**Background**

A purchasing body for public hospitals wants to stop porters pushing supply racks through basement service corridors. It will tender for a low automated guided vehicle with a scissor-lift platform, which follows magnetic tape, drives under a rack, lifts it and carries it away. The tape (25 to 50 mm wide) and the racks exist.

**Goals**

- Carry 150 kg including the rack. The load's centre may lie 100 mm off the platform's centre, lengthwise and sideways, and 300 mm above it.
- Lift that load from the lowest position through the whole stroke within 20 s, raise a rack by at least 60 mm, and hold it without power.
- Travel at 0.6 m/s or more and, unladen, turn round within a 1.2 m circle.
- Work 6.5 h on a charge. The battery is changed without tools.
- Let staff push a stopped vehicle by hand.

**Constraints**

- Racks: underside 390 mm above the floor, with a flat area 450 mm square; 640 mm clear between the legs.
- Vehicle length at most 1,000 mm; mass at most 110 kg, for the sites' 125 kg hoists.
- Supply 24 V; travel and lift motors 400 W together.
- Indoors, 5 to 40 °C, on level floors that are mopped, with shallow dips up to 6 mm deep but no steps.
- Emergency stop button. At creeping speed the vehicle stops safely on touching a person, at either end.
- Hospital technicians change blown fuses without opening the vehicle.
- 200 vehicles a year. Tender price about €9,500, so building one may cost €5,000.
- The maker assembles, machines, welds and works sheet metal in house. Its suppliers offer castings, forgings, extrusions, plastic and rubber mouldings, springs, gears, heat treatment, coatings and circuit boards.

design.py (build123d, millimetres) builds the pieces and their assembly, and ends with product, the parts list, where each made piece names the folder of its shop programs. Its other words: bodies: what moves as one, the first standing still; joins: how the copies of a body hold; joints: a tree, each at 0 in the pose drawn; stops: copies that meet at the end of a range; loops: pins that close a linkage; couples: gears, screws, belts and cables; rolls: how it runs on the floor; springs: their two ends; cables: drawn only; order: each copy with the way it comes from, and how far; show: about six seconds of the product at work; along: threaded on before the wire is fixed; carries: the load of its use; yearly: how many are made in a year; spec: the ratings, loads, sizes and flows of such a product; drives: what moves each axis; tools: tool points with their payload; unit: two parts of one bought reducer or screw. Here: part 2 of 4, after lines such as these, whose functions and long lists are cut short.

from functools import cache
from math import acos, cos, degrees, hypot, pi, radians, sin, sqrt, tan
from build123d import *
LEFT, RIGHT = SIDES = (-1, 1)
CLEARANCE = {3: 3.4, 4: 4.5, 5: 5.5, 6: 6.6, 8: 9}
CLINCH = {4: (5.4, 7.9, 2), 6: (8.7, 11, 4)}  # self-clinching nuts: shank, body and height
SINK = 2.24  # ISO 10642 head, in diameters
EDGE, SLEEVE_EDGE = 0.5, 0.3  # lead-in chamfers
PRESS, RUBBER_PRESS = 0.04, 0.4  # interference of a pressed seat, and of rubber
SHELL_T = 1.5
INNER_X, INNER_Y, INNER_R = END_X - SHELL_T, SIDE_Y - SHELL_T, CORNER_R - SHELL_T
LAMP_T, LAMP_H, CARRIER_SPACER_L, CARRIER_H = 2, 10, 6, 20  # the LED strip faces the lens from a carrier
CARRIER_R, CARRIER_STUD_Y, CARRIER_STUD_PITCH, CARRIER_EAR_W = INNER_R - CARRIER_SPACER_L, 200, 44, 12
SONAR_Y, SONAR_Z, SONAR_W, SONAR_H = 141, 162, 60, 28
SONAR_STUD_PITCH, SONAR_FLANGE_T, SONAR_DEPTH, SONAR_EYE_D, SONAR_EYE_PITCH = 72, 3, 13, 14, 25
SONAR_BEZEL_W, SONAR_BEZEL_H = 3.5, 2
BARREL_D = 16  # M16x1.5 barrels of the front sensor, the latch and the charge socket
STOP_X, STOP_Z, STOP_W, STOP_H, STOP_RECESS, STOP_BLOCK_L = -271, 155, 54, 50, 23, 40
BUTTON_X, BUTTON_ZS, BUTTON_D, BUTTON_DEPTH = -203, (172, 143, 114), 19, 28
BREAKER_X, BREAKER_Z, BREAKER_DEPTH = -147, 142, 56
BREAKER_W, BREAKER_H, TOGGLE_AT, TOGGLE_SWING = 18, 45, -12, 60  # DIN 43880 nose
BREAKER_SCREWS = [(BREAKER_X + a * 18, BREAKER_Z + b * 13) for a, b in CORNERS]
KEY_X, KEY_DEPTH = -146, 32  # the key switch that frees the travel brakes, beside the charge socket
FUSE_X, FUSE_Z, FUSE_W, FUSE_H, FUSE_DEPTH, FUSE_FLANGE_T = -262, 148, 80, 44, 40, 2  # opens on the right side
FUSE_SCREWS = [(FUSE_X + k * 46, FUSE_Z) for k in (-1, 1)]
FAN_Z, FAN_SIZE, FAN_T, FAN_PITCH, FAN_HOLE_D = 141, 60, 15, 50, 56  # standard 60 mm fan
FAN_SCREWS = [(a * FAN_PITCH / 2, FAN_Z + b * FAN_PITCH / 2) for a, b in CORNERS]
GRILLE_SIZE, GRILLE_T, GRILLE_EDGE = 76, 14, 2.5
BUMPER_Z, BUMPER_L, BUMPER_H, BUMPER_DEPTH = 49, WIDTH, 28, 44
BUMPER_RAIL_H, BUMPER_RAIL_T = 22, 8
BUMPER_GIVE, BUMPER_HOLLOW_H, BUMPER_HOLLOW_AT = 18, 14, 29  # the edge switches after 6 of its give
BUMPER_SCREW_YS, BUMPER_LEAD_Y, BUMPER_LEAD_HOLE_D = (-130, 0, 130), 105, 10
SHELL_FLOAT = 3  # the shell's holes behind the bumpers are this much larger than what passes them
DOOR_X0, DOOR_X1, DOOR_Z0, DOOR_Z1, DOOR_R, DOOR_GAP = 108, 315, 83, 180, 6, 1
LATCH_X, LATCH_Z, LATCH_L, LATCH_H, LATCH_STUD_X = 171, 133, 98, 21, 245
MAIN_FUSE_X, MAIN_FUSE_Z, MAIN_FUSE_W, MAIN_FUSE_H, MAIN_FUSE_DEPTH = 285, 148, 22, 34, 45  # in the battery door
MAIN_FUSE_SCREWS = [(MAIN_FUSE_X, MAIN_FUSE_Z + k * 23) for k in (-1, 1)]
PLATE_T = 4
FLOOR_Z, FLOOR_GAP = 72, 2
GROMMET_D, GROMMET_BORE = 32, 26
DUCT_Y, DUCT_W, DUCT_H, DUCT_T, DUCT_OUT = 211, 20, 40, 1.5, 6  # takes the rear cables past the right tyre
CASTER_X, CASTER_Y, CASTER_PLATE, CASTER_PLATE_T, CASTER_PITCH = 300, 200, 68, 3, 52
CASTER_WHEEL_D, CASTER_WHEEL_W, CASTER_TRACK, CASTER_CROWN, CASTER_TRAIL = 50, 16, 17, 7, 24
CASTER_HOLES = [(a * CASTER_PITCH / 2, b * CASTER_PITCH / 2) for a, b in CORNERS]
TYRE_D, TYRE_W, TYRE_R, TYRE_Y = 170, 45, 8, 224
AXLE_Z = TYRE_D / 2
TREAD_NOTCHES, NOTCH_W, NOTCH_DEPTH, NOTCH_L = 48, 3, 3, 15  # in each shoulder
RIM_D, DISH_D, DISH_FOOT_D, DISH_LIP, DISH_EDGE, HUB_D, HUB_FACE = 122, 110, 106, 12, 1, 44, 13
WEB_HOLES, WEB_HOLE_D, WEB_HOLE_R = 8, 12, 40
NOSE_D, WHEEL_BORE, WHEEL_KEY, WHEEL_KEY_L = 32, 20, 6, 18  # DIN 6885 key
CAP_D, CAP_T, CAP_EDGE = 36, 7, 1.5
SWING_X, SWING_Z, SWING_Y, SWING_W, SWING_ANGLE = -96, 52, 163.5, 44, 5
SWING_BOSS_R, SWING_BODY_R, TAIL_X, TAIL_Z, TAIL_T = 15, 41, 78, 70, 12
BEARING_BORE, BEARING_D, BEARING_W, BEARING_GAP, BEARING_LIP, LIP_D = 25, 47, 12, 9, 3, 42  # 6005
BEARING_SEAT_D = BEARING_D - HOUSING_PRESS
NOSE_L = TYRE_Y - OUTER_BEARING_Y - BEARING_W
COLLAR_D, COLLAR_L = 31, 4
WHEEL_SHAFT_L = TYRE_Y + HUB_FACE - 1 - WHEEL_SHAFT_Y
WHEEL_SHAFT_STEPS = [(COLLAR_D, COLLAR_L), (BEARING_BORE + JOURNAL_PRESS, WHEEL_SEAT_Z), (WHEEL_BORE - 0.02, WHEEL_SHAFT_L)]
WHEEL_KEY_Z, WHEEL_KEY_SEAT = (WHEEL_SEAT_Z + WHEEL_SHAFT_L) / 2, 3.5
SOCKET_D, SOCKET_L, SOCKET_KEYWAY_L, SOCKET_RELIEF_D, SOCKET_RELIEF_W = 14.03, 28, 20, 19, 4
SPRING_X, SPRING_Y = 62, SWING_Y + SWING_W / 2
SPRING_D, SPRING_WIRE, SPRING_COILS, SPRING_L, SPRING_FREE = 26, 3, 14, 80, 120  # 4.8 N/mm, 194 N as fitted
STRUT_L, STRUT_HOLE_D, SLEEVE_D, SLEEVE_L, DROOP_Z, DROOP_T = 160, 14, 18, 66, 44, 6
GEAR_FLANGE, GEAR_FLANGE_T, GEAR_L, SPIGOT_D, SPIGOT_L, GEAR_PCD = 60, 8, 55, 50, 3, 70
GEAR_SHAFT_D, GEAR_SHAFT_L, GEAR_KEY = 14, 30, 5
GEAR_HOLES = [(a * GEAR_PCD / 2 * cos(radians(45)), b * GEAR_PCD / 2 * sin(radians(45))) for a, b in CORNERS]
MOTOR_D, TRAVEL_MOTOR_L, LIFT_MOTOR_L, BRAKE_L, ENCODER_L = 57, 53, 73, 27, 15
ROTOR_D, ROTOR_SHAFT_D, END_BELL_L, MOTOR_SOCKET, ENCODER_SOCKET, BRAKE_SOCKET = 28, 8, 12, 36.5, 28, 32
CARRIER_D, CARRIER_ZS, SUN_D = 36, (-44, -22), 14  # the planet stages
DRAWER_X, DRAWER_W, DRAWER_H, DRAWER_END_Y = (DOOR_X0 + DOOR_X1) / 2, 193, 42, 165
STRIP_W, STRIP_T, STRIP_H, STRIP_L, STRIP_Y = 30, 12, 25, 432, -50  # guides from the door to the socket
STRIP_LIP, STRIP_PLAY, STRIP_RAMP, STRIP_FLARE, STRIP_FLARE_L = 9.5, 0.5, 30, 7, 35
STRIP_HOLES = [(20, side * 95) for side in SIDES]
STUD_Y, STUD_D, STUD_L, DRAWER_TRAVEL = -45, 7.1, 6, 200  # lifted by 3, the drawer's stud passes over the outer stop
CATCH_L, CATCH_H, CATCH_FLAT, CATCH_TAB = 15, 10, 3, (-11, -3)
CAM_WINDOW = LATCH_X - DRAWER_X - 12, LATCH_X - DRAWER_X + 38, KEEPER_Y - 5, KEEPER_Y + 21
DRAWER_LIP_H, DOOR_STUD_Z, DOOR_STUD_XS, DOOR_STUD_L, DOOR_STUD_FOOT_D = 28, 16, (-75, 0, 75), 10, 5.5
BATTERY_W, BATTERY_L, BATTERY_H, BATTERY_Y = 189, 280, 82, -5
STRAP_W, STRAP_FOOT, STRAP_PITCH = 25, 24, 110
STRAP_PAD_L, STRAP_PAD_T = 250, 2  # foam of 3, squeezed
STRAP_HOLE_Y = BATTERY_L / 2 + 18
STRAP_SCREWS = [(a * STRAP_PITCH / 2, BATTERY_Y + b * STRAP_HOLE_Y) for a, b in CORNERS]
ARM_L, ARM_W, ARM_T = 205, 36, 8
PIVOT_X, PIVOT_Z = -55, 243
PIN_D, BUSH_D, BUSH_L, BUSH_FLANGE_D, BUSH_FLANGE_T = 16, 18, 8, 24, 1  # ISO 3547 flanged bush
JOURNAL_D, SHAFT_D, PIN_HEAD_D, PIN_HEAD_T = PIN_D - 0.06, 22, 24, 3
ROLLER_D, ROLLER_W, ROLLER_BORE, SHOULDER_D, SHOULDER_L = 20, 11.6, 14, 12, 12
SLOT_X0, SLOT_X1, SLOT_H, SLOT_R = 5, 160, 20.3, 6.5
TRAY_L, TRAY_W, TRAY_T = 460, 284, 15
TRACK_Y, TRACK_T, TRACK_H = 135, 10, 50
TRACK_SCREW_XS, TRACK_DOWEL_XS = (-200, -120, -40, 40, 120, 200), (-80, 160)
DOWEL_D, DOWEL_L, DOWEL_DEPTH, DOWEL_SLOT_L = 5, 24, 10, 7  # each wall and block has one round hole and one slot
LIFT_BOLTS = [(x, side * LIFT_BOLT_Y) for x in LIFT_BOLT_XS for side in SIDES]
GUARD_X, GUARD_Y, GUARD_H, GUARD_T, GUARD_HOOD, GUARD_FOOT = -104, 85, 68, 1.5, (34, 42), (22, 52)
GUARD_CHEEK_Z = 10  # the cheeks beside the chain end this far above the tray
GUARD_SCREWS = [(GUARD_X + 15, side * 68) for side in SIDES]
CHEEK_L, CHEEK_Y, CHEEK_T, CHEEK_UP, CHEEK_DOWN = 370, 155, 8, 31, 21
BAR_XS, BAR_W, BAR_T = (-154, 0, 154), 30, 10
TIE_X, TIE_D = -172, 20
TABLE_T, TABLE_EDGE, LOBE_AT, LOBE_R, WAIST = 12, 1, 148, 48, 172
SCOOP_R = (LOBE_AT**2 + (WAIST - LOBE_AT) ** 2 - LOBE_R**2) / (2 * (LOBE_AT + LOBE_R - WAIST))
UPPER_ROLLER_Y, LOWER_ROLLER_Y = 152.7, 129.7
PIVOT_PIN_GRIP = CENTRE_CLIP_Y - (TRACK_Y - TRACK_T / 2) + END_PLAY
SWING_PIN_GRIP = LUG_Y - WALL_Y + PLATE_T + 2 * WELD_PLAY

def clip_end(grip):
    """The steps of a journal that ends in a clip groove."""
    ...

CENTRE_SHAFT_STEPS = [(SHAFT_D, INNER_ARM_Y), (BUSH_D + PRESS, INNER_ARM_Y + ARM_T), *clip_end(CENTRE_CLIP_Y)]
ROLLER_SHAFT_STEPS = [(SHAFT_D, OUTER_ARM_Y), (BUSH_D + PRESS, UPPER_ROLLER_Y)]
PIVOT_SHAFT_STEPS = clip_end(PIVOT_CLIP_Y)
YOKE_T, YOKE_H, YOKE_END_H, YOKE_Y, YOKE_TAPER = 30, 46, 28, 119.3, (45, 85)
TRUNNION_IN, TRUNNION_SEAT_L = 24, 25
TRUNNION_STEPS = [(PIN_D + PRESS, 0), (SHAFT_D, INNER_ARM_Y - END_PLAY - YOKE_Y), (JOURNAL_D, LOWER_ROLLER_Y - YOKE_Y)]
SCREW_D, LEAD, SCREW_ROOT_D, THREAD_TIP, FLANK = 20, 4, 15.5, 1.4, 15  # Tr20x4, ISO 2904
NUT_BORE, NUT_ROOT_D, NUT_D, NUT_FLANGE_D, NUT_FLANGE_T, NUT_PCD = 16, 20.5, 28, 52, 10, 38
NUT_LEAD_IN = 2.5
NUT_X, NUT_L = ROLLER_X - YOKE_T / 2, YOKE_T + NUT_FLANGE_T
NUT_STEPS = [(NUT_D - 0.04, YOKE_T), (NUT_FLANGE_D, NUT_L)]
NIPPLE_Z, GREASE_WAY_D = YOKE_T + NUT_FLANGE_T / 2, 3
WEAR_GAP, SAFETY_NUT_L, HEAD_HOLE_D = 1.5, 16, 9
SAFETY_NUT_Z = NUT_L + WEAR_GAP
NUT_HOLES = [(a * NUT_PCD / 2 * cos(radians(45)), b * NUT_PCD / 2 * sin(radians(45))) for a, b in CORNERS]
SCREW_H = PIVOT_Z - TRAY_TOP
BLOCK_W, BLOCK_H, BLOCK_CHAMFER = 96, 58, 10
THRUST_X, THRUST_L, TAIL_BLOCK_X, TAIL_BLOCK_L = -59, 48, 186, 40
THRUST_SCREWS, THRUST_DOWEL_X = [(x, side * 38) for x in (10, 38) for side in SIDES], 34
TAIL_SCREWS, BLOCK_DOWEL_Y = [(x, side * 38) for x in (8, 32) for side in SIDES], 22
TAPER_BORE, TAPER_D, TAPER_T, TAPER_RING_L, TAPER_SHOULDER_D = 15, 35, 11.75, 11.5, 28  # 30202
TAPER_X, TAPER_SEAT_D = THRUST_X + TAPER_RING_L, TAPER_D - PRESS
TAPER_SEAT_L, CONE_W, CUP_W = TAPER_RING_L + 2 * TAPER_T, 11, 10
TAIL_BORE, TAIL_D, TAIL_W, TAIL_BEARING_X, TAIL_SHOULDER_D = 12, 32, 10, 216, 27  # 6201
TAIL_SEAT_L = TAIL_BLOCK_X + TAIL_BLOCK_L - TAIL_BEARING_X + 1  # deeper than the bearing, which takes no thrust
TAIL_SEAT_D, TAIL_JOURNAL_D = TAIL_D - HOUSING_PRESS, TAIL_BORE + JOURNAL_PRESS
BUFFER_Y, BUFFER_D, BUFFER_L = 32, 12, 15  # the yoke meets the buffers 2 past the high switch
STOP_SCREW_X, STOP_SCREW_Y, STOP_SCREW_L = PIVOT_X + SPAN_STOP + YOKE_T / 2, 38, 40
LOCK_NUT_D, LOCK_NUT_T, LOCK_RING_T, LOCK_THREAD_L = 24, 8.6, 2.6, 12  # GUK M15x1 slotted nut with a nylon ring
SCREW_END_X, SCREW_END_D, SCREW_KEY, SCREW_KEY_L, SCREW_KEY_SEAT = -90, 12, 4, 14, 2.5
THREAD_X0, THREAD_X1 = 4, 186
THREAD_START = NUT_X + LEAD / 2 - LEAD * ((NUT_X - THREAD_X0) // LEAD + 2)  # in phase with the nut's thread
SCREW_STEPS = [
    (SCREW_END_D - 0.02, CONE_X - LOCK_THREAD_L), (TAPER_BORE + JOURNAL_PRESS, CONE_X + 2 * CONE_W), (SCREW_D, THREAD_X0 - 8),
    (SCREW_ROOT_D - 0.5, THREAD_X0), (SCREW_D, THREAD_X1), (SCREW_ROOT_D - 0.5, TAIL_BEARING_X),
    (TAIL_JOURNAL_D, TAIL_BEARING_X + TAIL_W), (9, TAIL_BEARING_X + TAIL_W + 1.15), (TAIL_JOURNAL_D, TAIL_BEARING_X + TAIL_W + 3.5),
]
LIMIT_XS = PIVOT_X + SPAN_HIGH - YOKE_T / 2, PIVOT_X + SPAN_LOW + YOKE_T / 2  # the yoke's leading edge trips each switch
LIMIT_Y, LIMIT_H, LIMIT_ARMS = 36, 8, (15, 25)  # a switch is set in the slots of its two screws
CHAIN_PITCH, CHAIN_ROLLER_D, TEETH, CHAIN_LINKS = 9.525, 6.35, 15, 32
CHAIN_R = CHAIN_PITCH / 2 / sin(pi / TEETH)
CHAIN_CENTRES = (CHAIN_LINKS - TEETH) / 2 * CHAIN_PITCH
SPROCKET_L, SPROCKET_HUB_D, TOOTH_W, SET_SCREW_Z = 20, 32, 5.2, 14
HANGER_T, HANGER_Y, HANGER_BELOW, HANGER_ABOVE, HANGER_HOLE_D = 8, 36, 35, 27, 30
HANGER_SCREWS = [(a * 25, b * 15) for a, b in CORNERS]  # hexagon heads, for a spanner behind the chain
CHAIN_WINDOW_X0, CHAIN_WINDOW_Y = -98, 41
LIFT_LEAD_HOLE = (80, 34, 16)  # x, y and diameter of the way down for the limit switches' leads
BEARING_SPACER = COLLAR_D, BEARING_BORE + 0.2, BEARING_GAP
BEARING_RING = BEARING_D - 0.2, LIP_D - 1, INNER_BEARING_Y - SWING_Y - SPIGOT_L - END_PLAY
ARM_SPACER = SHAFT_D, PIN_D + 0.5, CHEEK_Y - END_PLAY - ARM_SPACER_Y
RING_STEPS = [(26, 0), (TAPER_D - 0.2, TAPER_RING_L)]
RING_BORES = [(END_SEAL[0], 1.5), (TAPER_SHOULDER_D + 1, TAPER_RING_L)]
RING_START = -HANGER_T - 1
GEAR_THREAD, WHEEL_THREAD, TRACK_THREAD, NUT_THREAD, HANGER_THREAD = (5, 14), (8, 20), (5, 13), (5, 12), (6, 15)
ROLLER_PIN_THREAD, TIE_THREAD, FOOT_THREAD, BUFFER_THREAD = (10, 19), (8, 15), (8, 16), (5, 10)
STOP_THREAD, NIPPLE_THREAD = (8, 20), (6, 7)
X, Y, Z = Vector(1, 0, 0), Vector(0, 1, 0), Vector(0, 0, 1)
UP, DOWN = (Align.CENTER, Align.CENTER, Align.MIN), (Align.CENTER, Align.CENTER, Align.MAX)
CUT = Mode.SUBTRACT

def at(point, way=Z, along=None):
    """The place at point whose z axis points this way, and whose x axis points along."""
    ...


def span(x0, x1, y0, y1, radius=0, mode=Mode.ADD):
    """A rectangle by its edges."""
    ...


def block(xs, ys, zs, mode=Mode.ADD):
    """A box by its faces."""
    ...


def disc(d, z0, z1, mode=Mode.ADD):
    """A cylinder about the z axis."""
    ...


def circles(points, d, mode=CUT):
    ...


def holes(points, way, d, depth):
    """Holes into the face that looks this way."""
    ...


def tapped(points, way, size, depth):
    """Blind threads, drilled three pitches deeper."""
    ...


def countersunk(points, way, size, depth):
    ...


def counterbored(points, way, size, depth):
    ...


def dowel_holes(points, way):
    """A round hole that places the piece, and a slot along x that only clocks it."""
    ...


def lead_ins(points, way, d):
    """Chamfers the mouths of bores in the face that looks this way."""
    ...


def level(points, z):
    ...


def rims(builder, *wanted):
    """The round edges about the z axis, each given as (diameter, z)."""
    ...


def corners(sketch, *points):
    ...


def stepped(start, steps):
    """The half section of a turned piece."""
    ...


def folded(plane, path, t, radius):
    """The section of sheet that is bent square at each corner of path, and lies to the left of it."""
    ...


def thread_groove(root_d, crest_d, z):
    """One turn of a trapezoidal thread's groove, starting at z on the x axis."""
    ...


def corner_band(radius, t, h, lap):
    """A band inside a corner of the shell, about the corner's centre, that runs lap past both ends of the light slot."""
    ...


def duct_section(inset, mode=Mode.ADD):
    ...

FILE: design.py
# ---------------------------------------------------------------- Battery drawer

def make_battery_door():
    with BuildPart() as door:
        with BuildSketch(Plane.XZ):
            span(DOOR_X0 + DOOR_GAP, DOOR_X1 - DOOR_GAP, DOOR_Z0 + DOOR_GAP, DOOR_Z1 - DOOR_GAP, DOOR_R - DOOR_GAP)
            circles([(LATCH_X, LATCH_Z)], BARREL_D + 0.5)
            circles([(LATCH_STUD_X, LATCH_Z)], CLEARANCE[4])
            with Locations((MAIN_FUSE_X, MAIN_FUSE_Z)):
                RectangleRounded(MAIN_FUSE_W + 1, MAIN_FUSE_H + 1, 3.5, mode=CUT)
            circles(MAIN_FUSE_SCREWS, CLEARANCE[4])
        extrude(amount=SHELL_T)
    return door.part


def make_battery_tray():
    relief = 3 * SHELL_T
    with BuildPart() as tray:
        path = [(-DRAWER_W / 2, DRAWER_H), (-DRAWER_W / 2, 0), (DRAWER_W / 2, 0), (DRAWER_W / 2, DRAWER_H)]
        extrude(folded(Plane.XZ.offset(INNER_Y - relief), path, SHELL_T, SHELL_T), INNER_Y - relief + DRAWER_END_Y, dir=Y)
        lip = [(-INNER_Y, DRAWER_LIP_H), (-INNER_Y, 0), (0, 0)]
        extrude(folded(Plane.YZ, lip, SHELL_T, SHELL_T), DRAWER_W / 2 - relief, both=True)
        holes([(x, -INNER_Y, DOOR_STUD_Z) for x in DOOR_STUD_XS], -Y, DOOR_STUD_FOOT_D + SHELL_FLOAT, SHELL_T)
        with BuildSketch():
            span(*CAM_WINDOW, 3)
        extrude(amount=SHELL_T, mode=CUT)
        holes(level(STRAP_SCREWS, SHELL_T), Z, CLINCH[4][0], SHELL_T)
        holes([(0, STUD_Y, SHELL_T)], Z, STUD_D, SHELL_T)
    return tray.part


def make_battery_strap():
    y, high = BATTERY_L / 2 + EDGE, BATTERY_H + STRAP_PAD_T
    with BuildPart() as strap:
        path = [(-y - STRAP_FOOT, 0), (-y, 0), (-y, high), (y, high), (y, 0), (y + STRAP_FOOT, 0)]
        extrude(folded(Plane.YZ, path, SHELL_T, SHELL_T), STRAP_W / 2, both=True)
        holes([(0, side * STRAP_HOLE_Y, SHELL_T) for side in SIDES], Z, CLEARANCE[5], SHELL_T)
    return strap.part


def strip_lip():
    """The lip in plan, flared at both ends."""
    tip = STRIP_L / 2 - STRIP_T / tan(radians(STRIP_RAMP)) + 1
    half = [(0, tip), (STRIP_LIP - STRIP_FLARE, tip), (STRIP_LIP, tip - STRIP_FLARE_L)]
    with BuildSketch(Plane.XY.offset(STRIP_H), mode=Mode.PRIVATE) as lip:
        Polygon(*[(x, -y) for x, y in half], *half[::-1], align=None)
    return lip.sketch


def make_slide_strip():
    """Its back lies on x = 0; the ends are ramps."""
    top = STRIP_L / 2 - STRIP_H / tan(radians(STRIP_RAMP))
    with BuildPart() as strip:
        block((0, STRIP_W), (-STRIP_L / 2, STRIP_L / 2), (0, STRIP_T))
        extrude(strip_lip(), STRIP_H - STRIP_T, dir=-Z)
        with BuildSketch(Plane.YZ):
            Polygon((-STRIP_L / 2, 0), (STRIP_L / 2, 0), (top, STRIP_H), (-top, STRIP_H), align=None)
        extrude(amount=STRIP_W, mode=Mode.INTERSECT)
        counterbored(level(STRIP_HOLES, STRIP_T), Z, 4, STRIP_T)
    return strip.part


def make_drawer_stop():
    """Its face lies on y = 0; the drawer's stud rides up its back, and the latch's cam catches behind its face."""
    with BuildPart() as stop:
        with BuildSketch(Plane.YZ):
            Polygon((-CATCH_L, 0), (0, 0), (0, CATCH_H), (-CATCH_FLAT, CATCH_H), (-CATCH_L, CATCH_FLAT), align=None)
            span(*CATCH_TAB, EDGE - PLATE_T, 0)
        extrude(amount=PLATE_T / 2, both=True)
    return stop.part


# ---------------------------------------------------------------- Drive units

def make_left_swing_arm():
    """z runs outward from the gearbox face, y upward; the axle is the origin."""
    pivot = Vector(SWING_X, SWING_Z - AXLE_Z)
    normals = [pivot.normalized().rotate(Axis.Z, k * degrees(acos((SWING_BODY_R - SWING_BOSS_R) / pivot.length))) for k in (-1, 1)]
    tail = [TAIL_Z - AXLE_Z + k * TAIL_T / 2 for k in (-1, 1)]
    with BuildPart() as arm:
        with BuildSketch() as outline:
            Circle(SWING_BODY_R)
            circles([pivot], 2 * SWING_BOSS_R, Mode.ADD)
            Polygon(*[pivot + n * SWING_BOSS_R for n in normals], *[n * SWING_BODY_R for n in normals[::-1]], align=None)
            span(0, TAIL_X, *tail)
            fillet(corners(outline, *[(sqrt(SWING_BODY_R**2 - y**2), y) for y in tail]), 8.5)
        extrude(amount=SWING_W)
        disc(LIP_D, 0, SWING_W, CUT)
        disc(BEARING_SEAT_D, 0, SWING_W - BEARING_LIP, CUT)
        disc(SPIGOT_D, 0, SPIGOT_L + EDGE, CUT)
        chamfer(rims(arm, (SPIGOT_D, 0), (BEARING_SEAT_D, SPIGOT_L + EDGE)), EDGE)
        holes([(SWING_X, SWING_Z - AXLE_Z, 0)], -Z, BUSH_D, SWING_W)
        for z, way in ((0, -Z), (SWING_W, Z)):
            lead_ins([(SWING_X, SWING_Z - AXLE_Z, z)], way, BUSH_D)
        tapped(level(GEAR_HOLES, 0), -Z, *GEAR_THREAD)
        holes([(SPRING_X, tail[1], SWING_W / 2)], Y, STRUT_HOLE_D, TAIL_T)
    return arm.part


def make_right_swing_arm():
    with BuildPart() as arm:
        add(make_left_swing_arm())
        mirror(about=Plane.XZ, mode=Mode.REPLACE)
    return arm.part


def keyseat(width, length, z, floor, top):
    """A closed keyseat on the +x side of a shaft."""
    with BuildSketch(Plane.YZ.offset(floor), mode=Mode.PRIVATE) as seat:
        with Locations((0, z)):
            SlotOverall(length, width, rotation=90)
    extrude(seat.sketch, top - floor, mode=CUT)


def keyway(bore, key, z0, z1):
    """A DIN 6885 keyway on the +x side of a bore."""
    block((0, keyway_floor(bore, key)), (-key / 2, key / 2), (z0, z1), CUT)


def keyway_floor(bore, key):
    return bore / 2 + key / 2 - 0.2


def make_wheel_shaft():
    with BuildPart() as shaft:
        revolve(stepped(0, WHEEL_SHAFT_STEPS), Axis.Z)
        disc(SOCKET_D, 0, SOCKET_L, CUT)
        disc(SOCKET_RELIEF_D, SOCKET_KEYWAY_L, SOCKET_KEYWAY_L + SOCKET_RELIEF_W, CUT)
        chamfer(rims(shaft, *WHEEL_SHAFT_STEPS[1:], (COLLAR_D, 0), (SOCKET_D, 0)), EDGE)
        keyway(GEAR_SHAFT_D, GEAR_KEY, 0, SOCKET_KEYWAY_L)
        keyseat(WHEEL_KEY, WHEEL_KEY_L, WHEEL_KEY_Z, WHEEL_BORE / 2 - WHEEL_KEY_SEAT, WHEEL_BORE)
        tapped([(0, 0, WHEEL_SHAFT_L)], Z, *WHEEL_THREAD)
    return shaft.part


def sleeve(d, bore, length):
    with BuildPart() as ring:
        disc(d, 0, length)
        Hole(bore / 2)
        chamfer(ring.edges().filter_by(GeomType.CIRCLE), SLEEVE_EDGE)
    return ring.part


def make_bearing_spacer():
    return sleeve(*BEARING_SPACER)


def make_bearing_ring():
    return sleeve(*BEARING_RING)


def make_wheel():
    with BuildPart() as wheel:
        with BuildSketch(Plane.XZ):
            Polygon((WHEEL_BORE / 2, -NOSE_L), (NOSE_D / 2, -NOSE_L), (NOSE_D / 2, 0), (RIM_D / 2, 0), (RIM_D / 2, TYRE_W),
                    (DISH_D / 2, TYRE_W), (DISH_FOOT_D / 2, TYRE_W - DISH_LIP), (HUB_D / 2, HUB_FACE),
                    (WHEEL_BORE / 2, HUB_FACE), align=None)
        revolve(axis=Axis.Z)
        chamfer(rims(wheel, (DISH_D, TYRE_W)), DISH_EDGE)
        chamfer(rims(wheel, (WHEEL_BORE, -NOSE_L), (NOSE_D, -NOSE_L)), EDGE)
        keyway(WHEEL_BORE, WHEEL_KEY, -NOSE_L, HUB_FACE)
        with PolarLocations(WEB_HOLE_R, WEB_HOLES):
            Hole(WEB_HOLE_D / 2)
    return wheel.part


def make_tyre():
    with BuildPart() as tyre:
        disc(TYRE_D, 0, TYRE_W)
        fillet(tyre.edges().filter_by(GeomType.CIRCLE), TYRE_R)
        with BuildSketch(Plane.XY, Plane.XY.offset(TYRE_W - NOTCH_L)):
            with PolarLocations(TYRE_D / 2, TREAD_NOTCHES, 180 / TREAD_NOTCHES):
                Rectangle(2 * NOTCH_DEPTH, NOTCH_W)
        extrude(amount=NOTCH_L, mode=CUT)
        Hole(RIM_D / 2)
    return tyre.part


def make_wheel_cap():
    with BuildPart() as cap:
        disc(CAP_D, 0, CAP_T)
        chamfer(rims(cap, (CAP_D, CAP_T)), CAP_EDGE)
        countersunk([(0, 0, CAP_T)], Z, 8, CAP_T)
    return cap.part


def headed_pin(grip):
    """The head lies below z = 0."""
    steps = [(PIN_HEAD_D, 0), *clip_end(grip)]
    with BuildPart() as pin:
        revolve(stepped(-PIN_HEAD_T, steps), Axis.Z)
        chamfer(rims(pin, (PIN_HEAD_D, -PIN_HEAD_T), steps[-1]), EDGE)
    return pin.part


def make_swing_pin():
    return headed_pin(SWING_PIN_GRIP)


def make_suspension_spring():
    # The room that the coil takes
    with BuildPart() as spring:
        disc(SPRING_D, 0, SPRING_L)
        Hole(SPRING_D / 2 - SPRING_WIRE)
    return spring.part


# ---------------------------------------------------------------- Lift

def tray_screws(size):
    """The screws that come up through the lift base."""
    if size == 5:
        return [(x, side * TRACK_Y) for side in SIDES for x in TRACK_SCREW_XS]
    return [(THRUST_X + x, y) for x, y in THRUST_SCREWS] + [(TAIL_BLOCK_X + x, y) for x, y in TAIL_SCREWS]


def tray_dowels():
    places = [*[(x, TRACK_Y) for x in TRACK_DOWEL_XS], (THRUST_X + THRUST_DOWEL_X, BLOCK_DOWEL_Y),
              (TAIL_BLOCK_X + TAIL_BLOCK_L / 2, BLOCK_DOWEL_Y)]
    return [(x, side * y) for x, y in places for side in SIDES]


def limit_screws():
    return [(x, LIMIT_Y + arm) for x in LIMIT_XS for arm in LIMIT_ARMS]


def make_lift_base():
    with BuildPart() as base:
        with BuildSketch():
            Rectangle(TRAY_L, TRAY_W)
            span(CHAIN_WINDOW_X0, THRUST_X + 1, -CHAIN_WINDOW_Y, CHAIN_WINDOW_Y, 4, CUT)
            circles([LIFT_LEAD_HOLE[:2]], LIFT_LEAD_HOLE[2])
            circles(tray_dowels(), DOWEL_D)
            circles(GUARD_SCREWS + limit_screws(), 4)
        extrude(amount=TRAY_T)
        for size in (5, 8):
            counterbored(level(tray_screws(size), 0), -Z, size, TRAY_T)
        countersunk(level(LIFT_BOLTS, TRAY_T), Z, 8, TRAY_T)
    return base.part


def make_lift_wall():
    with BuildPart() as wall:
        with BuildSketch(Plane.XZ):
            span(-TRAY_L / 2, TRAY_L / 2, 0, TRACK_H)
            span(SLOT_X0, SLOT_X1, SCREW_H - ROLLER_D / 2, SCREW_H - ROLLER_D / 2 + SLOT_H, SLOT_R, CUT)
            circles([(PIVOT_X, SCREW_H)], PIN_D)
        extrude(amount=TRACK_T / 2, both=True)
        for side in SIDES:
            lead_ins([(PIVOT_X, side * TRACK_T / 2, SCREW_H)], Y * side, PIN_D)
        tapped([(x, 0, 0) for x in TRACK_SCREW_XS], -Z, *TRACK_THREAD)
        dowel_holes([(x, 0, 0) for x in TRACK_DOWEL_XS], -Z)
    return wall.part


def make_scissor_arm():
    with BuildPart() as arm:
        with BuildSketch():
            SlotCenterToCenter(ARM_L, ARM_W)
        extrude(amount=ARM_T)
        with GridLocations(ARM_L / 2, 0, 3, 1):
            Hole(BUSH_D / 2)
        chamfer([edge for edge in arm.edges().filter_by(GeomType.CIRCLE) if edge.radius < ARM_W / 3], EDGE)
    return arm.part


def double_ended(steps):
    """A shaft that is the same toward both ends."""
    with BuildPart() as shaft:
        revolve(stepped(0, steps), Axis.Z)
        chamfer(rims(shaft, steps[-1], *[s for s in steps if s[0] > PIN_D]), EDGE)
        mirror(about=Plane.XY)
    return shaft.part


def make_centre_shaft():
    return double_ended(CENTRE_SHAFT_STEPS)


def make_pivot_shaft():
    return double_ended(PIVOT_SHAFT_STEPS)


def make_roller_shaft():
    with BuildPart() as shaft:
        add(double_ended(ROLLER_SHAFT_STEPS))
        for side in SIDES:
            tapped([Z * side * UPPER_ROLLER_Y], Z * side, *ROLLER_PIN_THREAD)
    return shaft.part


def make_tie_rod():
    with BuildPart() as rod:
        add(double_ended([(TIE_D, CHEEK_Y)]))
        for side in SIDES:
            tapped([Z * side * CHEEK_Y], Z * side, *TIE_THREAD)
    return rod.part


def make_pivot_pin():
    return headed_pin(PIVOT_PIN_GRIP)


def make_arm_spacer():
    return sleeve(*ARM_SPACER)


def make_roller():
    return sleeve(ROLLER_D, ROLLER_BORE, ROLLER_W)


def make_trunnion():
    with BuildPart() as pin:
        revolve(stepped(-TRUNNION_IN, TRUNNION_STEPS), Axis.Z)
        chamfer(rims(pin, (PIN_D + PRESS, -TRUNNION_IN), TRUNNION_STEPS[-1]), EDGE)
        tapped([Z * TRUNNION_STEPS[-1][1]], Z, *ROLLER_PIN_THREAD)
    return pin.part


def make_yoke():
    """Its z axis is the screw's."""
    half = [(YOKE_Y, YOKE_END_H / 2), (YOKE_TAPER[1], YOKE_END_H / 2), (YOKE_TAPER[0], YOKE_H / 2)]
    top = half + [(-x, y) for x, y in half[::-1]]
    with BuildPart() as yoke:
        with BuildSketch() as outline:
            Polygon(*top, *[(x, -y) for x, y in top[::-1]], align=None)
            fillet([v for v in outline.vertices() if abs(v.X) < YOKE_Y - 1], 30)
            Circle(NUT_D / 2, mode=CUT)
        extrude(amount=YOKE_T)
        chamfer(rims(yoke, (NUT_D, YOKE_T)), EDGE)
        tapped(level(NUT_HOLES, YOKE_T), Z, *NUT_THREAD)
        for side in SIDES:
            holes([(side * YOKE_Y, 0, YOKE_T / 2)], X * side, PIN_D, TRUNNION_SEAT_L)
            lead_ins([(side * YOKE_Y, 0, YOKE_T / 2)], X * side, PIN_D)
    return yoke.part


def make_lift_screw():
    """Its z axis is the vehicle's x."""
    with BuildPart() as screw:
        revolve(stepped(SCREW_END_X, SCREW_STEPS), Axis.Z)
        chamfer(rims(screw, (SCREW_END_D - 0.02, SCREW_END_X), (SCREW_STEPS[1][0], SCREW_STEPS[0][1]),
                     (SCREW_D, SCREW_STEPS[1][1]), SCREW_STEPS[-1]), EDGE)
        keyseat(SCREW_KEY, SCREW_KEY_L, SCREW_END_X + SPROCKET_L / 2, SCREW_END_D / 2 - SCREW_KEY_SEAT, SCREW_END_D)
        with Locations(*[(0, 0, k * LEAD) for k in range(int((THREAD_X1 - THREAD_START) / LEAD) + 1)]):
            add(thread_groove(SCREW_ROOT_D, SCREW_D, THREAD_START), mode=CUT)
    return screw.part


def nut_thread(z0, z1):
    with Locations(*[(0, 0, k * LEAD) for k in range(int(z0 // LEAD), int(z1 // LEAD) + 2)]):
        add(thread_groove(NUT_ROOT_D, NUT_BORE, -LEAD), mode=CUT)


def make_lift_nut():
    with BuildPart() as nut:
        revolve(stepped(0, NUT_STEPS), Axis.Z)
        Hole(NUT_BORE / 2)
        chamfer(rims(nut, (NUT_STEPS[0][0], 0), NUT_STEPS[1]), EDGE)
        chamfer(rims(nut, (NUT_BORE, 0), (NUT_BORE, NUT_L)), NUT_LEAD_IN)
        holes(level(NUT_HOLES, NUT_L), Z, CLEARANCE[5], NUT_FLANGE_T)
        nut_thread(0, NUT_L)
        tapped([(0, NUT_FLANGE_D / 2, NIPPLE_Z)], Y, *NIPPLE_THREAD)
        holes([(0, NUT_FLANGE_D / 2, NIPPLE_Z)], Y, GREASE_WAY_D, NUT_FLANGE_D / 2)
    return nut.part


def make_safety_nut():
    """Drawn from the lift nut's origin, so that their threads are in step."""
    ends = SAFETY_NUT_Z, SAFETY_NUT_Z + SAFETY_NUT_L
    with BuildPart() as nut:
        disc(NUT_FLANGE_D, *ends)
        disc(NUT_BORE, *ends, CUT)
        chamfer(rims(nut, *[(NUT_FLANGE_D, z) for z in ends]), EDGE)
        chamfer(rims(nut, *[(NUT_BORE, z) for z in ends]), NUT_LEAD_IN)
        holes(level(NUT_HOLES, ends[1]), Z, HEAD_HOLE_D, SAFETY_NUT_L)
        nut_thread(*ends)
    return nut.part


def bearing_block(length, screws, dowel_z):
    """A block about the screw's axis z, whose foot lies toward -y."""
    with BuildPart() as body:
        with BuildSketch() as outline:
            span(-BLOCK_W / 2, BLOCK_W / 2, -SCREW_H, BLOCK_H - SCREW_H)
            chamfer(outline.vertices().group_by(Axis.Y)[-1], BLOCK_CHAMFER)
        extrude(amount=length)
        tapped([(x, -SCREW_H, z) for z, x in screws], -Y, *FOOT_THREAD)
        dowel_holes([(side * BLOCK_DOWEL_Y, -SCREW_H, dowel_z) for side in SIDES], -Y)
    return body.part


def make_thrust_block():
    with BuildPart() as body:
        add(bearing_block(THRUST_L, THRUST_SCREWS, THRUST_DOWEL_X))
        disc(TAPER_SHOULDER_D, 0, THRUST_L, CUT)
        disc(TAPER_SEAT_D, 0, TAPER_SEAT_L, CUT)
        chamfer(rims(body, (TAPER_SEAT_D, 0), (TAPER_SHOULDER_D, THRUST_L)), EDGE)
        tapped([(side * BUFFER_Y, 0, THRUST_L) for side in SIDES], Z, *BUFFER_THREAD)
        tapped(level(HANGER_SCREWS, 0), -Z, *HANGER_THREAD)
    return body.part


def make_tail_block():
    with BuildPart() as body:
        add(bearing_block(TAIL_BLOCK_L, TAIL_SCREWS, TAIL_BLOCK_L / 2))
        tapped([(side * STOP_SCREW_Y, 0, 0) for side in SIDES], -Z, *STOP_THREAD)
        disc(TAIL_SHOULDER_D, 0, TAIL_BLOCK_L, CUT)
        disc(TAIL_SEAT_D, TAIL_BLOCK_L - TAIL_SEAT_L, TAIL_BLOCK_L, CUT)
        chamfer(rims(body, (TAIL_SEAT_D, TAIL_BLOCK_L)), EDGE)
    return body.part


def make_thrust_ring():
    with BuildPart() as ring:
        revolve(stepped(RING_START, RING_STEPS), Axis.Z)
        revolve(stepped(RING_START, RING_BORES), Axis.Z, mode=CUT)
        chamfer(rims(ring, RING_STEPS[1], (RING_STEPS[0][0], RING_START), (RING_BORES[0][0], RING_START)), EDGE)
    return ring.part


def make_motor_hanger():
    """About the screw's axis; the slots tension the chain."""
    with BuildPart() as hanger:
        with BuildSketch():
            span(-HANGER_Y, HANGER_Y, -CHAIN_CENTRES - HANGER_BELOW, HANGER_ABOVE, 6)
            Circle(HANGER_HOLE_D / 2, mode=CUT)
            with Locations(*HANGER_SCREWS):
                SlotCenterToCenter(3, CLEARANCE[6], rotation=90, mode=CUT)
            with Locations((0, -CHAIN_CENTRES)):
                Circle(SPIGOT_D / 2, mode=CUT)
                circles(GEAR_HOLES, 5)
        extrude(amount=HANGER_T)
    return hanger.part


def make_chain_guard():
    (hood_x, hood_y), (foot_x, foot_y) = GUARD_HOOD, GUARD_FOOT
    reach = 3 * GUARD_T
    with BuildPart() as guard:
        block((0, GUARD_T), (-GUARD_Y, GUARD_Y), (reach, GUARD_H - reach))
        hood = [(hood_x, GUARD_H), (0, GUARD_H), (0, reach)]
        extrude(folded(Plane.XZ, hood, GUARD_T, GUARD_T), hood_y, both=True)
        cheeks = [(a * (hood_y + reach), z) for a in SIDES for z in (GUARD_CHEEK_Z, GUARD_H)[::-a]]
        extrude(folded(Plane.YZ.offset(reach), cheeks[::-1], GUARD_T, GUARD_T), hood_x - reach)
        for side in SIDES:
            foot = [(0, GUARD_H - reach), (0, 0), (foot_x, 0)]
            extrude(folded(Plane.XZ.offset(-side * foot_y), foot, GUARD_T, GUARD_T), GUARD_Y - foot_y, dir=Y * side)
        holes([(x - GUARD_X, y, GUARD_T) for x, y in GUARD_SCREWS], Z, CLEARANCE[4], GUARD_T)
    return guard.part


def make_side_plate():
    """Its z = 0 is the height of the upper pivots."""
    with BuildPart() as plate:
        with BuildSketch(Plane.XZ):
            span(-CHEEK_L / 2, CHEEK_L / 2, -CHEEK_DOWN, CHEEK_UP, 2)
            span(SLOT_X0, SLOT_X1, ROLLER_D / 2 - SLOT_H, ROLLER_D / 2, SLOT_R, CUT)
            circles([(PIVOT_X, 0)], PIN_D)
            circles([(TIE_X, 0)], CLEARANCE[8])
        extrude(amount=CHEEK_T / 2, both=True)
        for side in SIDES:
            lead_ins([(PIVOT_X, side * CHEEK_T / 2, 0)], Y * side, PIN_D)
    return plate.part


def make_cross_bar():
    with BuildPart() as bar:
        Box(BAR_W, 2 * CHEEK_Y, BAR_T, align=DOWN)
        Hole(8 / 2)
    return bar.part

def make_load_plate():
    reach = LOBE_AT * SCOOP_R / (SCOOP_R + LOBE_R)
    tangent = (reach, WAIST + SCOOP_R - sqrt(SCOOP_R**2 - reach**2))
    tip = LOBE_AT + LOBE_R * cos(radians(45))
    with BuildPart() as plate:
        with BuildSketch():
            with BuildLine():
                for k in range(4):
                    turn = lambda x, y: Vector(x, y).rotate(Axis.Z, 90 * k)
                    ThreePointArc(turn(-tangent[0], tangent[1]), turn(0, WAIST), turn(*tangent))
                    ThreePointArc(turn(*tangent), turn(tip, tip), turn(*tangent[::-1]))
            make_face()
        extrude(amount=TABLE_T)
        chamfer(plate.edges().group_by(Axis.Z)[-1], TABLE_EDGE)
        countersunk([(x, 0, TABLE_T) for x in BAR_XS], Z, 8, TABLE_T)
    return plate.part


# ---------------------------------------------------------------- Standard parts

def hexagon(flats, z0, z1, mode=Mode.ADD):
    with BuildSketch(Plane.XY.offset(z0), mode=Mode.PRIVATE) as section:
        RegularPolygon(flats / 2, 6, major_radius=False)
    extrude(section.sketch, z1 - z0, mode=mode)


KEY_FLATS = {3: 2, 4: 2.5, 5: 3, 6: 4, 8: 5}
NUT_FLATS = {3: 5.5, 4: 7, 6: 10, 8: 13, 10: 16, 16: 24, 19: 22}


@cache
def cap_screw(d, length):
    head = {3: 5.5, 4: 7, 5: 8.5, 6: 10, 8: 13}[d]
    with BuildPart() as screw:
        revolve(stepped(-length, [(d, 0), (head, d)]), Axis.Z)
        chamfer(rims(screw, (d, -length), (head, d)), d / 10)
        hexagon(KEY_FLATS[d] * 1.25, d * 0.45, d, CUT)
    return screw.part


@cache
def button_screw(d, length):
    head, high = {3: 5.7, 4: 7.6, 5: 9.5, 6: 10.5, 8: 14}[d], 0.55 * d
    with BuildPart() as screw:
        revolve(stepped(-length, [(d, 0), (head, high)]), Axis.Z)
        fillet(rims(screw, (head, high)), 0.8 * high)
        chamfer(rims(screw, (d, -length)), d / 10)
        hexagon(KEY_FLATS[d], 0.3 * high, high, CUT)
    return screw.part


@cache
def sunk_screw(d, length):
    with BuildPart() as screw:
        disc(d, -length, 0)
        Cone(d / 2, SINK * d / 2, (SINK - 1) * d / 2, align=DOWN)
        chamfer(rims(screw, (d, -length)), d / 10)
        hexagon(KEY_FLATS[d], -0.44 * d, 0, CUT)
    return screw.part


def hex_head(d):
    return round(2 * d / 3, 1)


def hex_screw(d, length):
    with BuildPart() as screw:
        disc(d, -length, 0)
        hexagon(NUT_FLATS[d], 0, hex_head(d))
        chamfer(rims(screw, (d, -length)), d / 10)
    return screw.part


@cache
def hex_nut(d, high, collar=0):
    with BuildPart() as nut:
        hexagon(NUT_FLATS[d], 0, high)
        if collar:
            disc(0.9 * NUT_FLATS[d], high, high + collar)
        Hole(d / 2)
    return nut.part


@cache
def ring(d, bore, length):
    with BuildPart() as part:
        disc(d, 0, length)
        if bore:
            Hole(bore / 2)
    return part.part


@cache
def pin(d, z0, z1):
    with BuildPart() as part:
        disc(d, z0, z1)
        chamfer(part.edges().filter_by(GeomType.CIRCLE), min(0.12 * d, 0.6))
    return part.part


@cache
def e_clip(groove, d, t):
    with BuildPart() as clip:
        disc(d, 0, t)
        Hole(groove / 2)
        block((0, d), (-0.425 * groove, 0.425 * groove), (0, t), CUT)
    return clip.part


@cache
def key(width, length):
    """DIN 6885 A, lying on x = 0 along z."""
    with BuildPart() as part:
        with BuildSketch(Plane.YZ):
            SlotOverall(length, width, rotation=90)
        extrude(amount=width)
    return part.part


def clinch_nut(d):
    shank, body, high = CLINCH[d]
    with BuildPart() as nut:
        revolve(stepped(-0.9, [(shank, 0), (body, high)]), Axis.Z)
        Hole(d / 2)
    return nut.part


def make_door_stud():
    """ISO 13918 PT; its foot is welded on at z = 0."""
    with BuildPart() as stud:
        revolve(stepped(0, [(DOOR_STUD_FOOT_D, 0.8), (4, DOOR_STUD_L)]), Axis.Z)
        chamfer(rims(stud, (4, DOOR_STUD_L)), 0.4)
    return stud.part


def make_door_nut():
    with BuildPart() as nut:
        add(hex_nut(4, 4.2, 1.8))
        add(ring(14, 4, 1))
    return nut.part


def make_flange_bush():
    with BuildPart() as bush:
        revolve(stepped(-BUSH_FLANGE_T, [(BUSH_FLANGE_D, 0), (BUSH_D + PRESS, BUSH_L)]), Axis.Z)
        Hole(PIN_D / 2)
        chamfer(rims(bush, (BUSH_D + PRESS, BUSH_L), (PIN_D, -BUSH_FLANGE_T)), 0.3)
    return bush.part


def make_shoulder_screw():
    """ISO 7379; z = 0 is the shoulder's face."""
    with BuildPart() as screw:
        revolve(stepped(-16, [(10, 0), (SHOULDER_D - 0.05, SHOULDER_L), (18, SHOULDER_L + 9)]), Axis.Z)
        chamfer(rims(screw, (10, -16), (18, SHOULDER_L + 9)), 1)
        hexagon(6, SHOULDER_L + 4, SHOULDER_L + 9, CUT)
    return screw.part


def make_wing_screw():
    """M4x6, turned by hand; z = 0 is its seat."""
    with BuildPart() as screw:
        revolve(stepped(-6, [(4, 0), (8, 4)]), Axis.Z)
        chamfer(rims(screw, (4, -6)), 0.4)
        with BuildSketch(Plane.XZ):
            Polygon((-3, 1), (3, 1), (10, 9), (5, 10), (2, 5), (-2, 5), (-5, 10), (-10, 9), align=None)
        extrude(amount=1, both=True)
    return screw.part


def make_taper_cone():
    """z = 0 is its large face."""
    with BuildPart() as cone:
        Cone(15.5, 13, CONE_W, align=UP)
        Hole(TAPER_BORE / 2)
    return cone.part


def make_taper_cup():
    with BuildPart() as cup:
        disc(TAPER_D, TAPER_T - CUP_W, TAPER_T)
        Cone(15.55, 15.55 - 2.5 * TAPER_T / CONE_W, TAPER_T, align=UP, mode=CUT)
    return cup.part


def make_lock_nut():
    with BuildPart() as nut:
        revolve(stepped(0, [(20, 1), (LOCK_NUT_D, LOCK_NUT_T - LOCK_RING_T), (19.5, LOCK_NUT_T)]), Axis.Z)
        fillet(rims(nut, (19.5, LOCK_NUT_T)), 1)
        Hole(TAPER_BORE / 2)
        with PolarLocations(LOCK_NUT_D / 2, 4):
            Box(3, 4, 4 * LOCK_NUT_T, mode=CUT)
    return nut.part


def make_buffer():
    with BuildPart() as buffer:
        revolve(stepped(-8, [(5, 0), (BUFFER_D, BUFFER_L)]), Axis.Z)
        fillet(rims(buffer, (BUFFER_D, BUFFER_L)), 2)
    return buffer.part


def make_grease_nipple():
    """DIN 71412 A, M6."""
    with BuildPart() as nipple:
        revolve(stepped(-5.5, [(6, 0), (4.8, 6), (6.5, 10.5)]), Axis.Z)
        fillet(rims(nipple, (6.5, 10.5)), 2)
        hexagon(7, 0, 3)
    return nipple.part


def lip_seal(d, shaft, width):
    with BuildPart() as seal:
        disc(d + RUBBER_PRESS / 2, 0, width)
        disc(shaft + 1.5, 0, width - 1, CUT)
        Hole(shaft / 2)
    return seal.part


def make_grommet():
    with BuildPart() as grommet:
        revolve(stepped(-PLATE_T / 2 - 2, [(GROMMET_D + 4, -PLATE_T / 2), (GROMMET_D, PLATE_T / 2),
                                            (GROMMET_D + 4, PLATE_T / 2 + 2)]), Axis.Z)
        Hole(GROMMET_BORE / 2)
    return grommet.part


def make_duct_bush():
    """Its flange lies on z = 0."""
    with BuildPart() as bush:
        for inset, length in ((0, 2), (DUCT_T - RUBBER_PRESS / 2, -10)):
            with BuildSketch():
                duct_section(inset)
                duct_section(DUCT_T + 1, CUT)
            extrude(amount=length)
    return bush.part


def lead_bush(d, length):
    """Its flange lies on z = 0."""
    with BuildPart() as bush:
        revolve(stepped(-length, [(d, 0), (d + 3, 1)]), Axis.Z)
        Hole(d / 2 - 1.2)
    return bush.part


# ---------------------------------------------------------------- Bought drives

@cache
def make_gearbox():
    """z = 0 is the flange's face, the shaft points to +z."""
    with BuildPart() as box:
        revolve(stepped(-GEAR_L, [(GEAR_FLANGE - 2, 0), (SPIGOT_D - 0.03, SPIGOT_L)]), Axis.Z)
        with BuildSketch():
            RectangleRounded(GEAR_FLANGE, GEAR_FLANGE, 4)
            circles(GEAR_HOLES, CLEARANCE[5])
        extrude(amount=-GEAR_FLANGE_T)
        chamfer(rims(box, (SPIGOT_D - 0.03, SPIGOT_L)), EDGE)
        disc(GEAR_SHAFT_D + 0.06, CARRIER_ZS[1], SPIGOT_L, CUT)
        disc(CARRIER_D + 1, CARRIER_ZS[0] - 0.1, CARRIER_ZS[1] + 0.1, CUT)
        Hole(ROTOR_SHAFT_D / 2 + 0.03)
    return box.part


@cache
def make_gearbox_shaft():
    with BuildPart() as shaft:
        revolve(stepped(CARRIER_ZS[0], [(CARRIER_D, CARRIER_ZS[1]), (GEAR_SHAFT_D, GEAR_SHAFT_L)]), Axis.Z)
        disc(SUN_D + 0.6, CARRIER_ZS[0], CARRIER_ZS[1] - 4, CUT)
        chamfer(rims(shaft, (GEAR_SHAFT_D, GEAR_SHAFT_L)), EDGE)
        with Locations((GEAR_SHAFT_D / 2 - 3, 0, 15.5)):
            add(key(GEAR_KEY, 16))
    return shaft.part


def motor_case(length):
    """A brushless motor behind its gearbox, with its socket toward -x."""
    with BuildPart() as motor:
        revolve(stepped(-length, [(MOTOR_D, 8 - length), (MOTOR_D - 2, -8), (MOTOR_D, 0)]), Axis.Z)
        block((-MOTOR_SOCKET, 0), (-11, 11), (4 - length, 26 - length))
        disc(ROTOR_D + 1, END_BELL_L - length, -END_BELL_L, CUT)
        Hole(ROTOR_SHAFT_D / 2 + 0.03)
    return motor.part


def motor_rotor(length):
    """Its shaft runs from the encoder through the brake to the sun pinion."""
    steps = [(ROTOR_SHAFT_D, END_BELL_L - length + 0.2), (ROTOR_D, -END_BELL_L - 0.2),
             (ROTOR_SHAFT_D, GEAR_L + CARRIER_ZS[0] + 0.2), (SUN_D, GEAR_L + CARRIER_ZS[1] - 4.3)]
    with BuildPart() as rotor:
        revolve(stepped(-length - BRAKE_L - 8, steps), Axis.Z)
    return rotor.part


@cache
def make_brake():
    with BuildPart() as brake:
        revolve(stepped(-BRAKE_L, [(MOTOR_D - 3, -7), (MOTOR_D - 9, -5), (MOTOR_D - 3, 0)]), Axis.Z)
        block((-BRAKE_SOCKET, 0), (-6, 6), (-BRAKE_L / 2 - 5, -BRAKE_L / 2 + 5))
        Hole(ROTOR_SHAFT_D / 2 + 0.03)
    return brake.part


@cache
def make_encoder():
    with BuildPart() as encoder:
        disc(44, -ENCODER_L, 0)
        fillet(rims(encoder, (44, -ENCODER_L)), 3)
        block((-ENCODER_SOCKET, 0), (-7, 7), (-12, -2))
        disc(ROTOR_SHAFT_D + 0.06, -9, 0, CUT)
    return encoder.part


def chain_rollers():
    """The middle of each roller, about the screw's axis, with the motor toward -y."""
    straight, points = (CHAIN_LINKS - TEETH) / 2, []
    for k in range(CHAIN_LINKS // 2):
        turn = 2 * pi * max(k - straight, 0) / TEETH
        points.append((CHAIN_R * cos(turn), CHAIN_R * sin(turn) - max(straight - k, 0) * CHAIN_PITCH))
    return points + [(-x, -CHAIN_CENTRES - y) for x, y in points]


def sprocket(bore, key_size, phase):
    """Finish-bored, with the hub toward +z and the set screw across from the key."""
    with BuildPart() as wheel:
        with BuildSketch():
            Circle(CHAIN_R + 1.8)
            with PolarLocations(CHAIN_R, TEETH, phase):
                Circle(CHAIN_ROLLER_D / 2 + 0.03, mode=CUT)
                Polygon((-1, -3), (3, -5), (3, 5), (-1, 3), align=None, mode=CUT)
        extrude(amount=TOOTH_W)
        disc(SPROCKET_HUB_D, TOOTH_W, SPROCKET_L)
        Hole(bore / 2)
        keyway(bore, key_size, 0, SPROCKET_L)
        holes([(-SPROCKET_HUB_D / 2, 0, SET_SCREW_Z)], -X, 5, SPROCKET_HUB_D / 2)
    return wheel.part


def make_chain():
    # One piece for all its links
    with BuildPart() as chain:
        with BuildSketch(Plane.XY.offset(TOOTH_W / 2 + 0.3)):
            with Locations((0, -CHAIN_CENTRES / 2)):
                SlotCenterToCenter(CHAIN_CENTRES, 2 * CHAIN_R + 5.6, rotation=90)
                SlotCenterToCenter(CHAIN_CENTRES, 2 * CHAIN_R - 5.6, rotation=90, mode=CUT)
            circles(chain_rollers(), 8.2, Mode.ADD)
        extrude(amount=2.4)
        mirror(about=Plane.XY)
        with BuildSketch():
            circles(chain_rollers(), CHAIN_ROLLER_D, Mode.ADD)
        extrude(amount=TOOTH_W / 2 + 0.3, both=True)
    return chain.part


def make_caster_plate():
    with BuildPart() as plate:
        with BuildSketch():
            RectangleRounded(CASTER_PLATE, CASTER_PLATE, 6)
            circles(CASTER_HOLES, CLEARANCE[6] + 0.4)
        extrude(amount=-CASTER_PLATE_T)
        disc(52, -10, 0)
        disc(20.1, -10, -2, CUT)
    return plate.part


def make_caster_fork():
    axle, inside = CASTER_WHEEL_D / 2 - FLOOR_Z, CASTER_TRACK + CASTER_WHEEL_W + 1
    with BuildPart() as fork:
        revolve(stepped(-16, [(54, -10), (20, -2.1)]), Axis.Z)
        with BuildSketch(*[Plane.XZ.offset(side * (inside / 2 + 1.5) - 1.5) for side in SIDES]):
            Polygon((-18, -14), (CASTER_TRAIL - 8, axle - 4), (CASTER_TRAIL + 9, axle), (18, -14), align=None)
            circles([(CASTER_TRAIL, axle)], 19, Mode.ADD)
        extrude(amount=3)
        with Locations(at((CASTER_TRAIL, 0, axle), Y)):
            Cylinder(5, inside + 7)
    return fork.part


def make_caster_wheel():
    with BuildPart() as wheel:
        Cylinder(CASTER_WHEEL_D / 2, CASTER_WHEEL_W)
        fillet(wheel.edges().filter_by(GeomType.CIRCLE), CASTER_CROWN)
        Hole(5.03)
    return wheel.part


# ---------------------------------------------------------------- Bought fittings: z = 0 is the shell's outer face, +z outward

def make_sonar_module():
    with BuildPart() as module:
        with BuildSketch():
            RectangleRounded(SONAR_W, SONAR_H, 4)
        extrude(amount=-SONAR_DEPTH - SHELL_T)
        with BuildSketch():
            RectangleRounded(SONAR_W, SONAR_H, 4)
            RectangleRounded(SONAR_W - 2 * SONAR_BEZEL_W, SONAR_H - 2 * SONAR_BEZEL_W, 3, mode=CUT)
        extrude(amount=SONAR_BEZEL_H)
        with BuildSketch(Plane.XY.offset(-SHELL_T)):
            RectangleRounded(SONAR_STUD_PITCH + 12, SONAR_H + 4, 4)
            circles([(k * SONAR_STUD_PITCH / 2, 0) for k in (-1, 1)], CLEARANCE[3] + 0.2)
        extrude(amount=-SONAR_FLANGE_T)
        holes([(k * SONAR_EYE_PITCH / 2, 0, 0) for k in (-1, 1)], Z, SONAR_EYE_D, 8)
    return module.part


def make_sonar_transducer():
    with BuildPart() as can:
        disc(SONAR_EYE_D, -8, 2)
        disc(SONAR_EYE_D - 4, 1, 2, CUT)
    return can.part


def barrel_fitting(head_d, head_l, d, depth, edge):
    with BuildPart() as fitting:
        revolve(stepped(-depth, [(d, 0), (head_d, head_l)]), Axis.Z)
        fillet(rims(fitting, (head_d, head_l)), edge)
    return fitting.part


def make_sensor_window():
    with BuildPart() as window:
        disc(38, 0, 7)
        fillet(rims(window, (38, 7)), 5)
    return window.part


def make_push_button():
    with BuildPart() as button:
        add(barrel_fitting(BUTTON_D + 3, 2, BUTTON_D, BUTTON_DEPTH, 1))
        disc(BUTTON_D - 3, -4, 2, CUT)
    return button.part


def make_stop_head():
    with BuildPart() as head:
        revolve(stepped(0, [(20, 7), (40, 18)]), Axis.Z)
        fillet(rims(head, (40, 18)), 6)
        disc(16, 16.5, 18, CUT)
    return head.part


def make_stop_contacts():
    with BuildPart() as contacts:
        Box(30, 42, STOP_BLOCK_L, align=DOWN)
        disc(22, -16, 0, CUT)
    return contacts.part


def make_breaker():
    screws = [(x - BREAKER_X, z - BREAKER_Z) for x, z in BREAKER_SCREWS]
    with BuildPart() as breaker:
        block((-BREAKER_W / 2, BREAKER_W / 2), (-40, 40), (-SHELL_T - BREAKER_DEPTH, -SHELL_T))
        block((-BREAKER_W / 2, BREAKER_W / 2), (-BREAKER_H / 2, BREAKER_H / 2), (-SHELL_T, 3))
        block((-24, 24), (-20, 20), (-SHELL_T - 6, -SHELL_T))
        holes(level(screws, -SHELL_T), Z, 3, 6)
        block((-6.05, 6.05), (-21, -3), (-7.5, 3), CUT)
        with Locations(at((0, TOGGLE_AT, 0), X)):
            Cylinder(1.55, BREAKER_W - 2, mode=CUT)
    return breaker.part


def make_breaker_toggle():
    with BuildPart() as toggle:
        with BuildSketch(Plane.YZ):
            with Locations((TOGGLE_AT, 0)):
                Circle(7)
                Rectangle(4, 12, rotation=-TOGGLE_SWING / 2, align=(Align.CENTER, Align.MIN))
        extrude(amount=6, both=True)
        with Locations(at((0, TOGGLE_AT, 0), X)):
            Cylinder(1.5, BREAKER_W - 2.2)
    return toggle.part


def make_fan():
    with BuildPart() as fan:
        with BuildSketch():
            RectangleRounded(FAN_SIZE, FAN_SIZE, 4)
            Circle(FAN_HOLE_D / 2, mode=CUT)
            circles([(y, z - FAN_Z) for y, z in FAN_SCREWS], CLEARANCE[4])
        extrude(amount=-FAN_T)
        disc(24, -FAN_T, -1)
        with Locations((0, 0, 1 - FAN_T)):
            for turn in (0, 90):
                Box(FAN_SIZE - 1, 3, 2, rotation=(0, 0, turn))
        with Locations((0, 0, -7)), PolarLocations(18.5, 7):
            Box(16, 11, 1, rotation=(35, 0, 0))
    return fan.part


def make_fan_grille():
    with BuildPart() as grille:
        with BuildSketch():
            RectangleRounded(GRILLE_SIZE, GRILLE_SIZE, 3)
        extrude(amount=GRILLE_T)
        chamfer(grille.edges().group_by(Axis.Z)[-1], GRILLE_EDGE)
        disc(FAN_HOLE_D, 0, GRILLE_T - 3, CUT)
        with Locations((0, 0, GRILLE_T)), GridLocations(0, 6, 1, 10):
            Box(GRILLE_SIZE - 18, 3, 3, align=DOWN, mode=CUT)
        holes([(y, z - FAN_Z, 0) for y, z in FAN_SCREWS], -Z, 4, 10)
    return grille.part


def make_bumper_edge():
    nose, blend = 7, 2
    with BuildPart() as edge:
        with BuildSketch(Plane.YZ) as section:
            Polygon((-BUMPER_H / 2, 0), (BUMPER_H / 2, 0), (BUMPER_H / 2, 20), (nose, BUMPER_DEPTH), (-nose, BUMPER_DEPTH),
                    (-BUMPER_H / 2, 20), align=None)
            fillet([v for v in section.vertices() if v.Y > 0], nose)
            span(-BUMPER_RAIL_H / 2, BUMPER_RAIL_H / 2, 0, BUMPER_RAIL_T)
        extrude(amount=BUMPER_L / 2, both=True)
        fillet([e for e in edge.faces().filter_by(Axis.X).edges() if e.center().Z > 1], blend)
        block((4 - BUMPER_L / 2, BUMPER_L / 2 - 4), (-BUMPER_RAIL_H / 2, BUMPER_RAIL_H / 2), (0, BUMPER_RAIL_T), CUT)
        with BuildSketch(Plane.YZ):
            with Locations((0, BUMPER_HOLLOW_AT)):
                SlotOverall(BUMPER_GIVE, BUMPER_HOLLOW_H, rotation=90)
        extrude(amount=BUMPER_L / 2 - 4, both=True, mode=CUT)
        holes([(BUMPER_LEAD_Y, 0, 0)], -Z, 5, BUMPER_HOLLOW_AT)
    return edge.part


def make_bumper_rail():
    with BuildPart() as rail:
        Box(BUMPER_L - 8, BUMPER_RAIL_H, BUMPER_RAIL_T, align=UP)
        holes([(y, 0, 0) for y in BUMPER_SCREW_YS], -Z, 5, BUMPER_RAIL_T)
        holes([(BUMPER_LEAD_Y, 0, 0)], -Z, BUMPER_LEAD_HOLE_D, BUMPER_RAIL_T)
    return rail.part


def make_light_strip():
    with BuildPart() as strip:
        corner_band(CARRIER_R + LAMP_T, LAMP_T, LAMP_H, 0)
    return strip.part


def make_fuse_box():
    # One piece with its lid
    with BuildPart() as box:
        with BuildSketch():
            RectangleRounded(FUSE_W, FUSE_H, 3)
        extrude(amount=-FUSE_DEPTH)
        with BuildSketch():
            RectangleRounded(FUSE_W + 24, FUSE_H + 8, 4)
            circles([(x - FUSE_X, 0) for x, _ in FUSE_SCREWS], CLEARANCE[4])
        extrude(amount=FUSE_FLANGE_T)
        with BuildSketch(Plane.XY.offset(FUSE_FLANGE_T)):
            RectangleRounded(FUSE_W + 2, FUSE_H + 4, 4)
        extrude(amount=6)
        fillet(box.edges().group_by(Axis.Z)[-1], 2)
    return box.part


def make_main_fuse_holder():
    # One piece with its cap
    with BuildPart() as holder:
        with BuildSketch():
            RectangleRounded(MAIN_FUSE_W, MAIN_FUSE_H, 3)
        extrude(amount=-MAIN_FUSE_DEPTH)
        with BuildSketch():
            RectangleRounded(MAIN_FUSE_W + 6, MAIN_FUSE_H + 24, 4)
            circles([(0, z - MAIN_FUSE_Z) for _, z in MAIN_FUSE_SCREWS], CLEARANCE[4])
        extrude(amount=FUSE_FLANGE_T)
        with BuildSketch(Plane.XY.offset(FUSE_FLANGE_T)):
            RectangleRounded(MAIN_FUSE_W + 2, MAIN_FUSE_H + 2, 4)
        extrude(amount=6)
        fillet(holder.edges().group_by(Axis.Z)[-1], 2)
    return holder.part


def make_release_switch():
    with BuildPart() as switch:
        add(barrel_fitting(BUTTON_D + 4, 4, BUTTON_D, KEY_DEPTH, 1.5))
        block((-1, 1), (-4, 4), (-6, 4), CUT)
    return switch.part
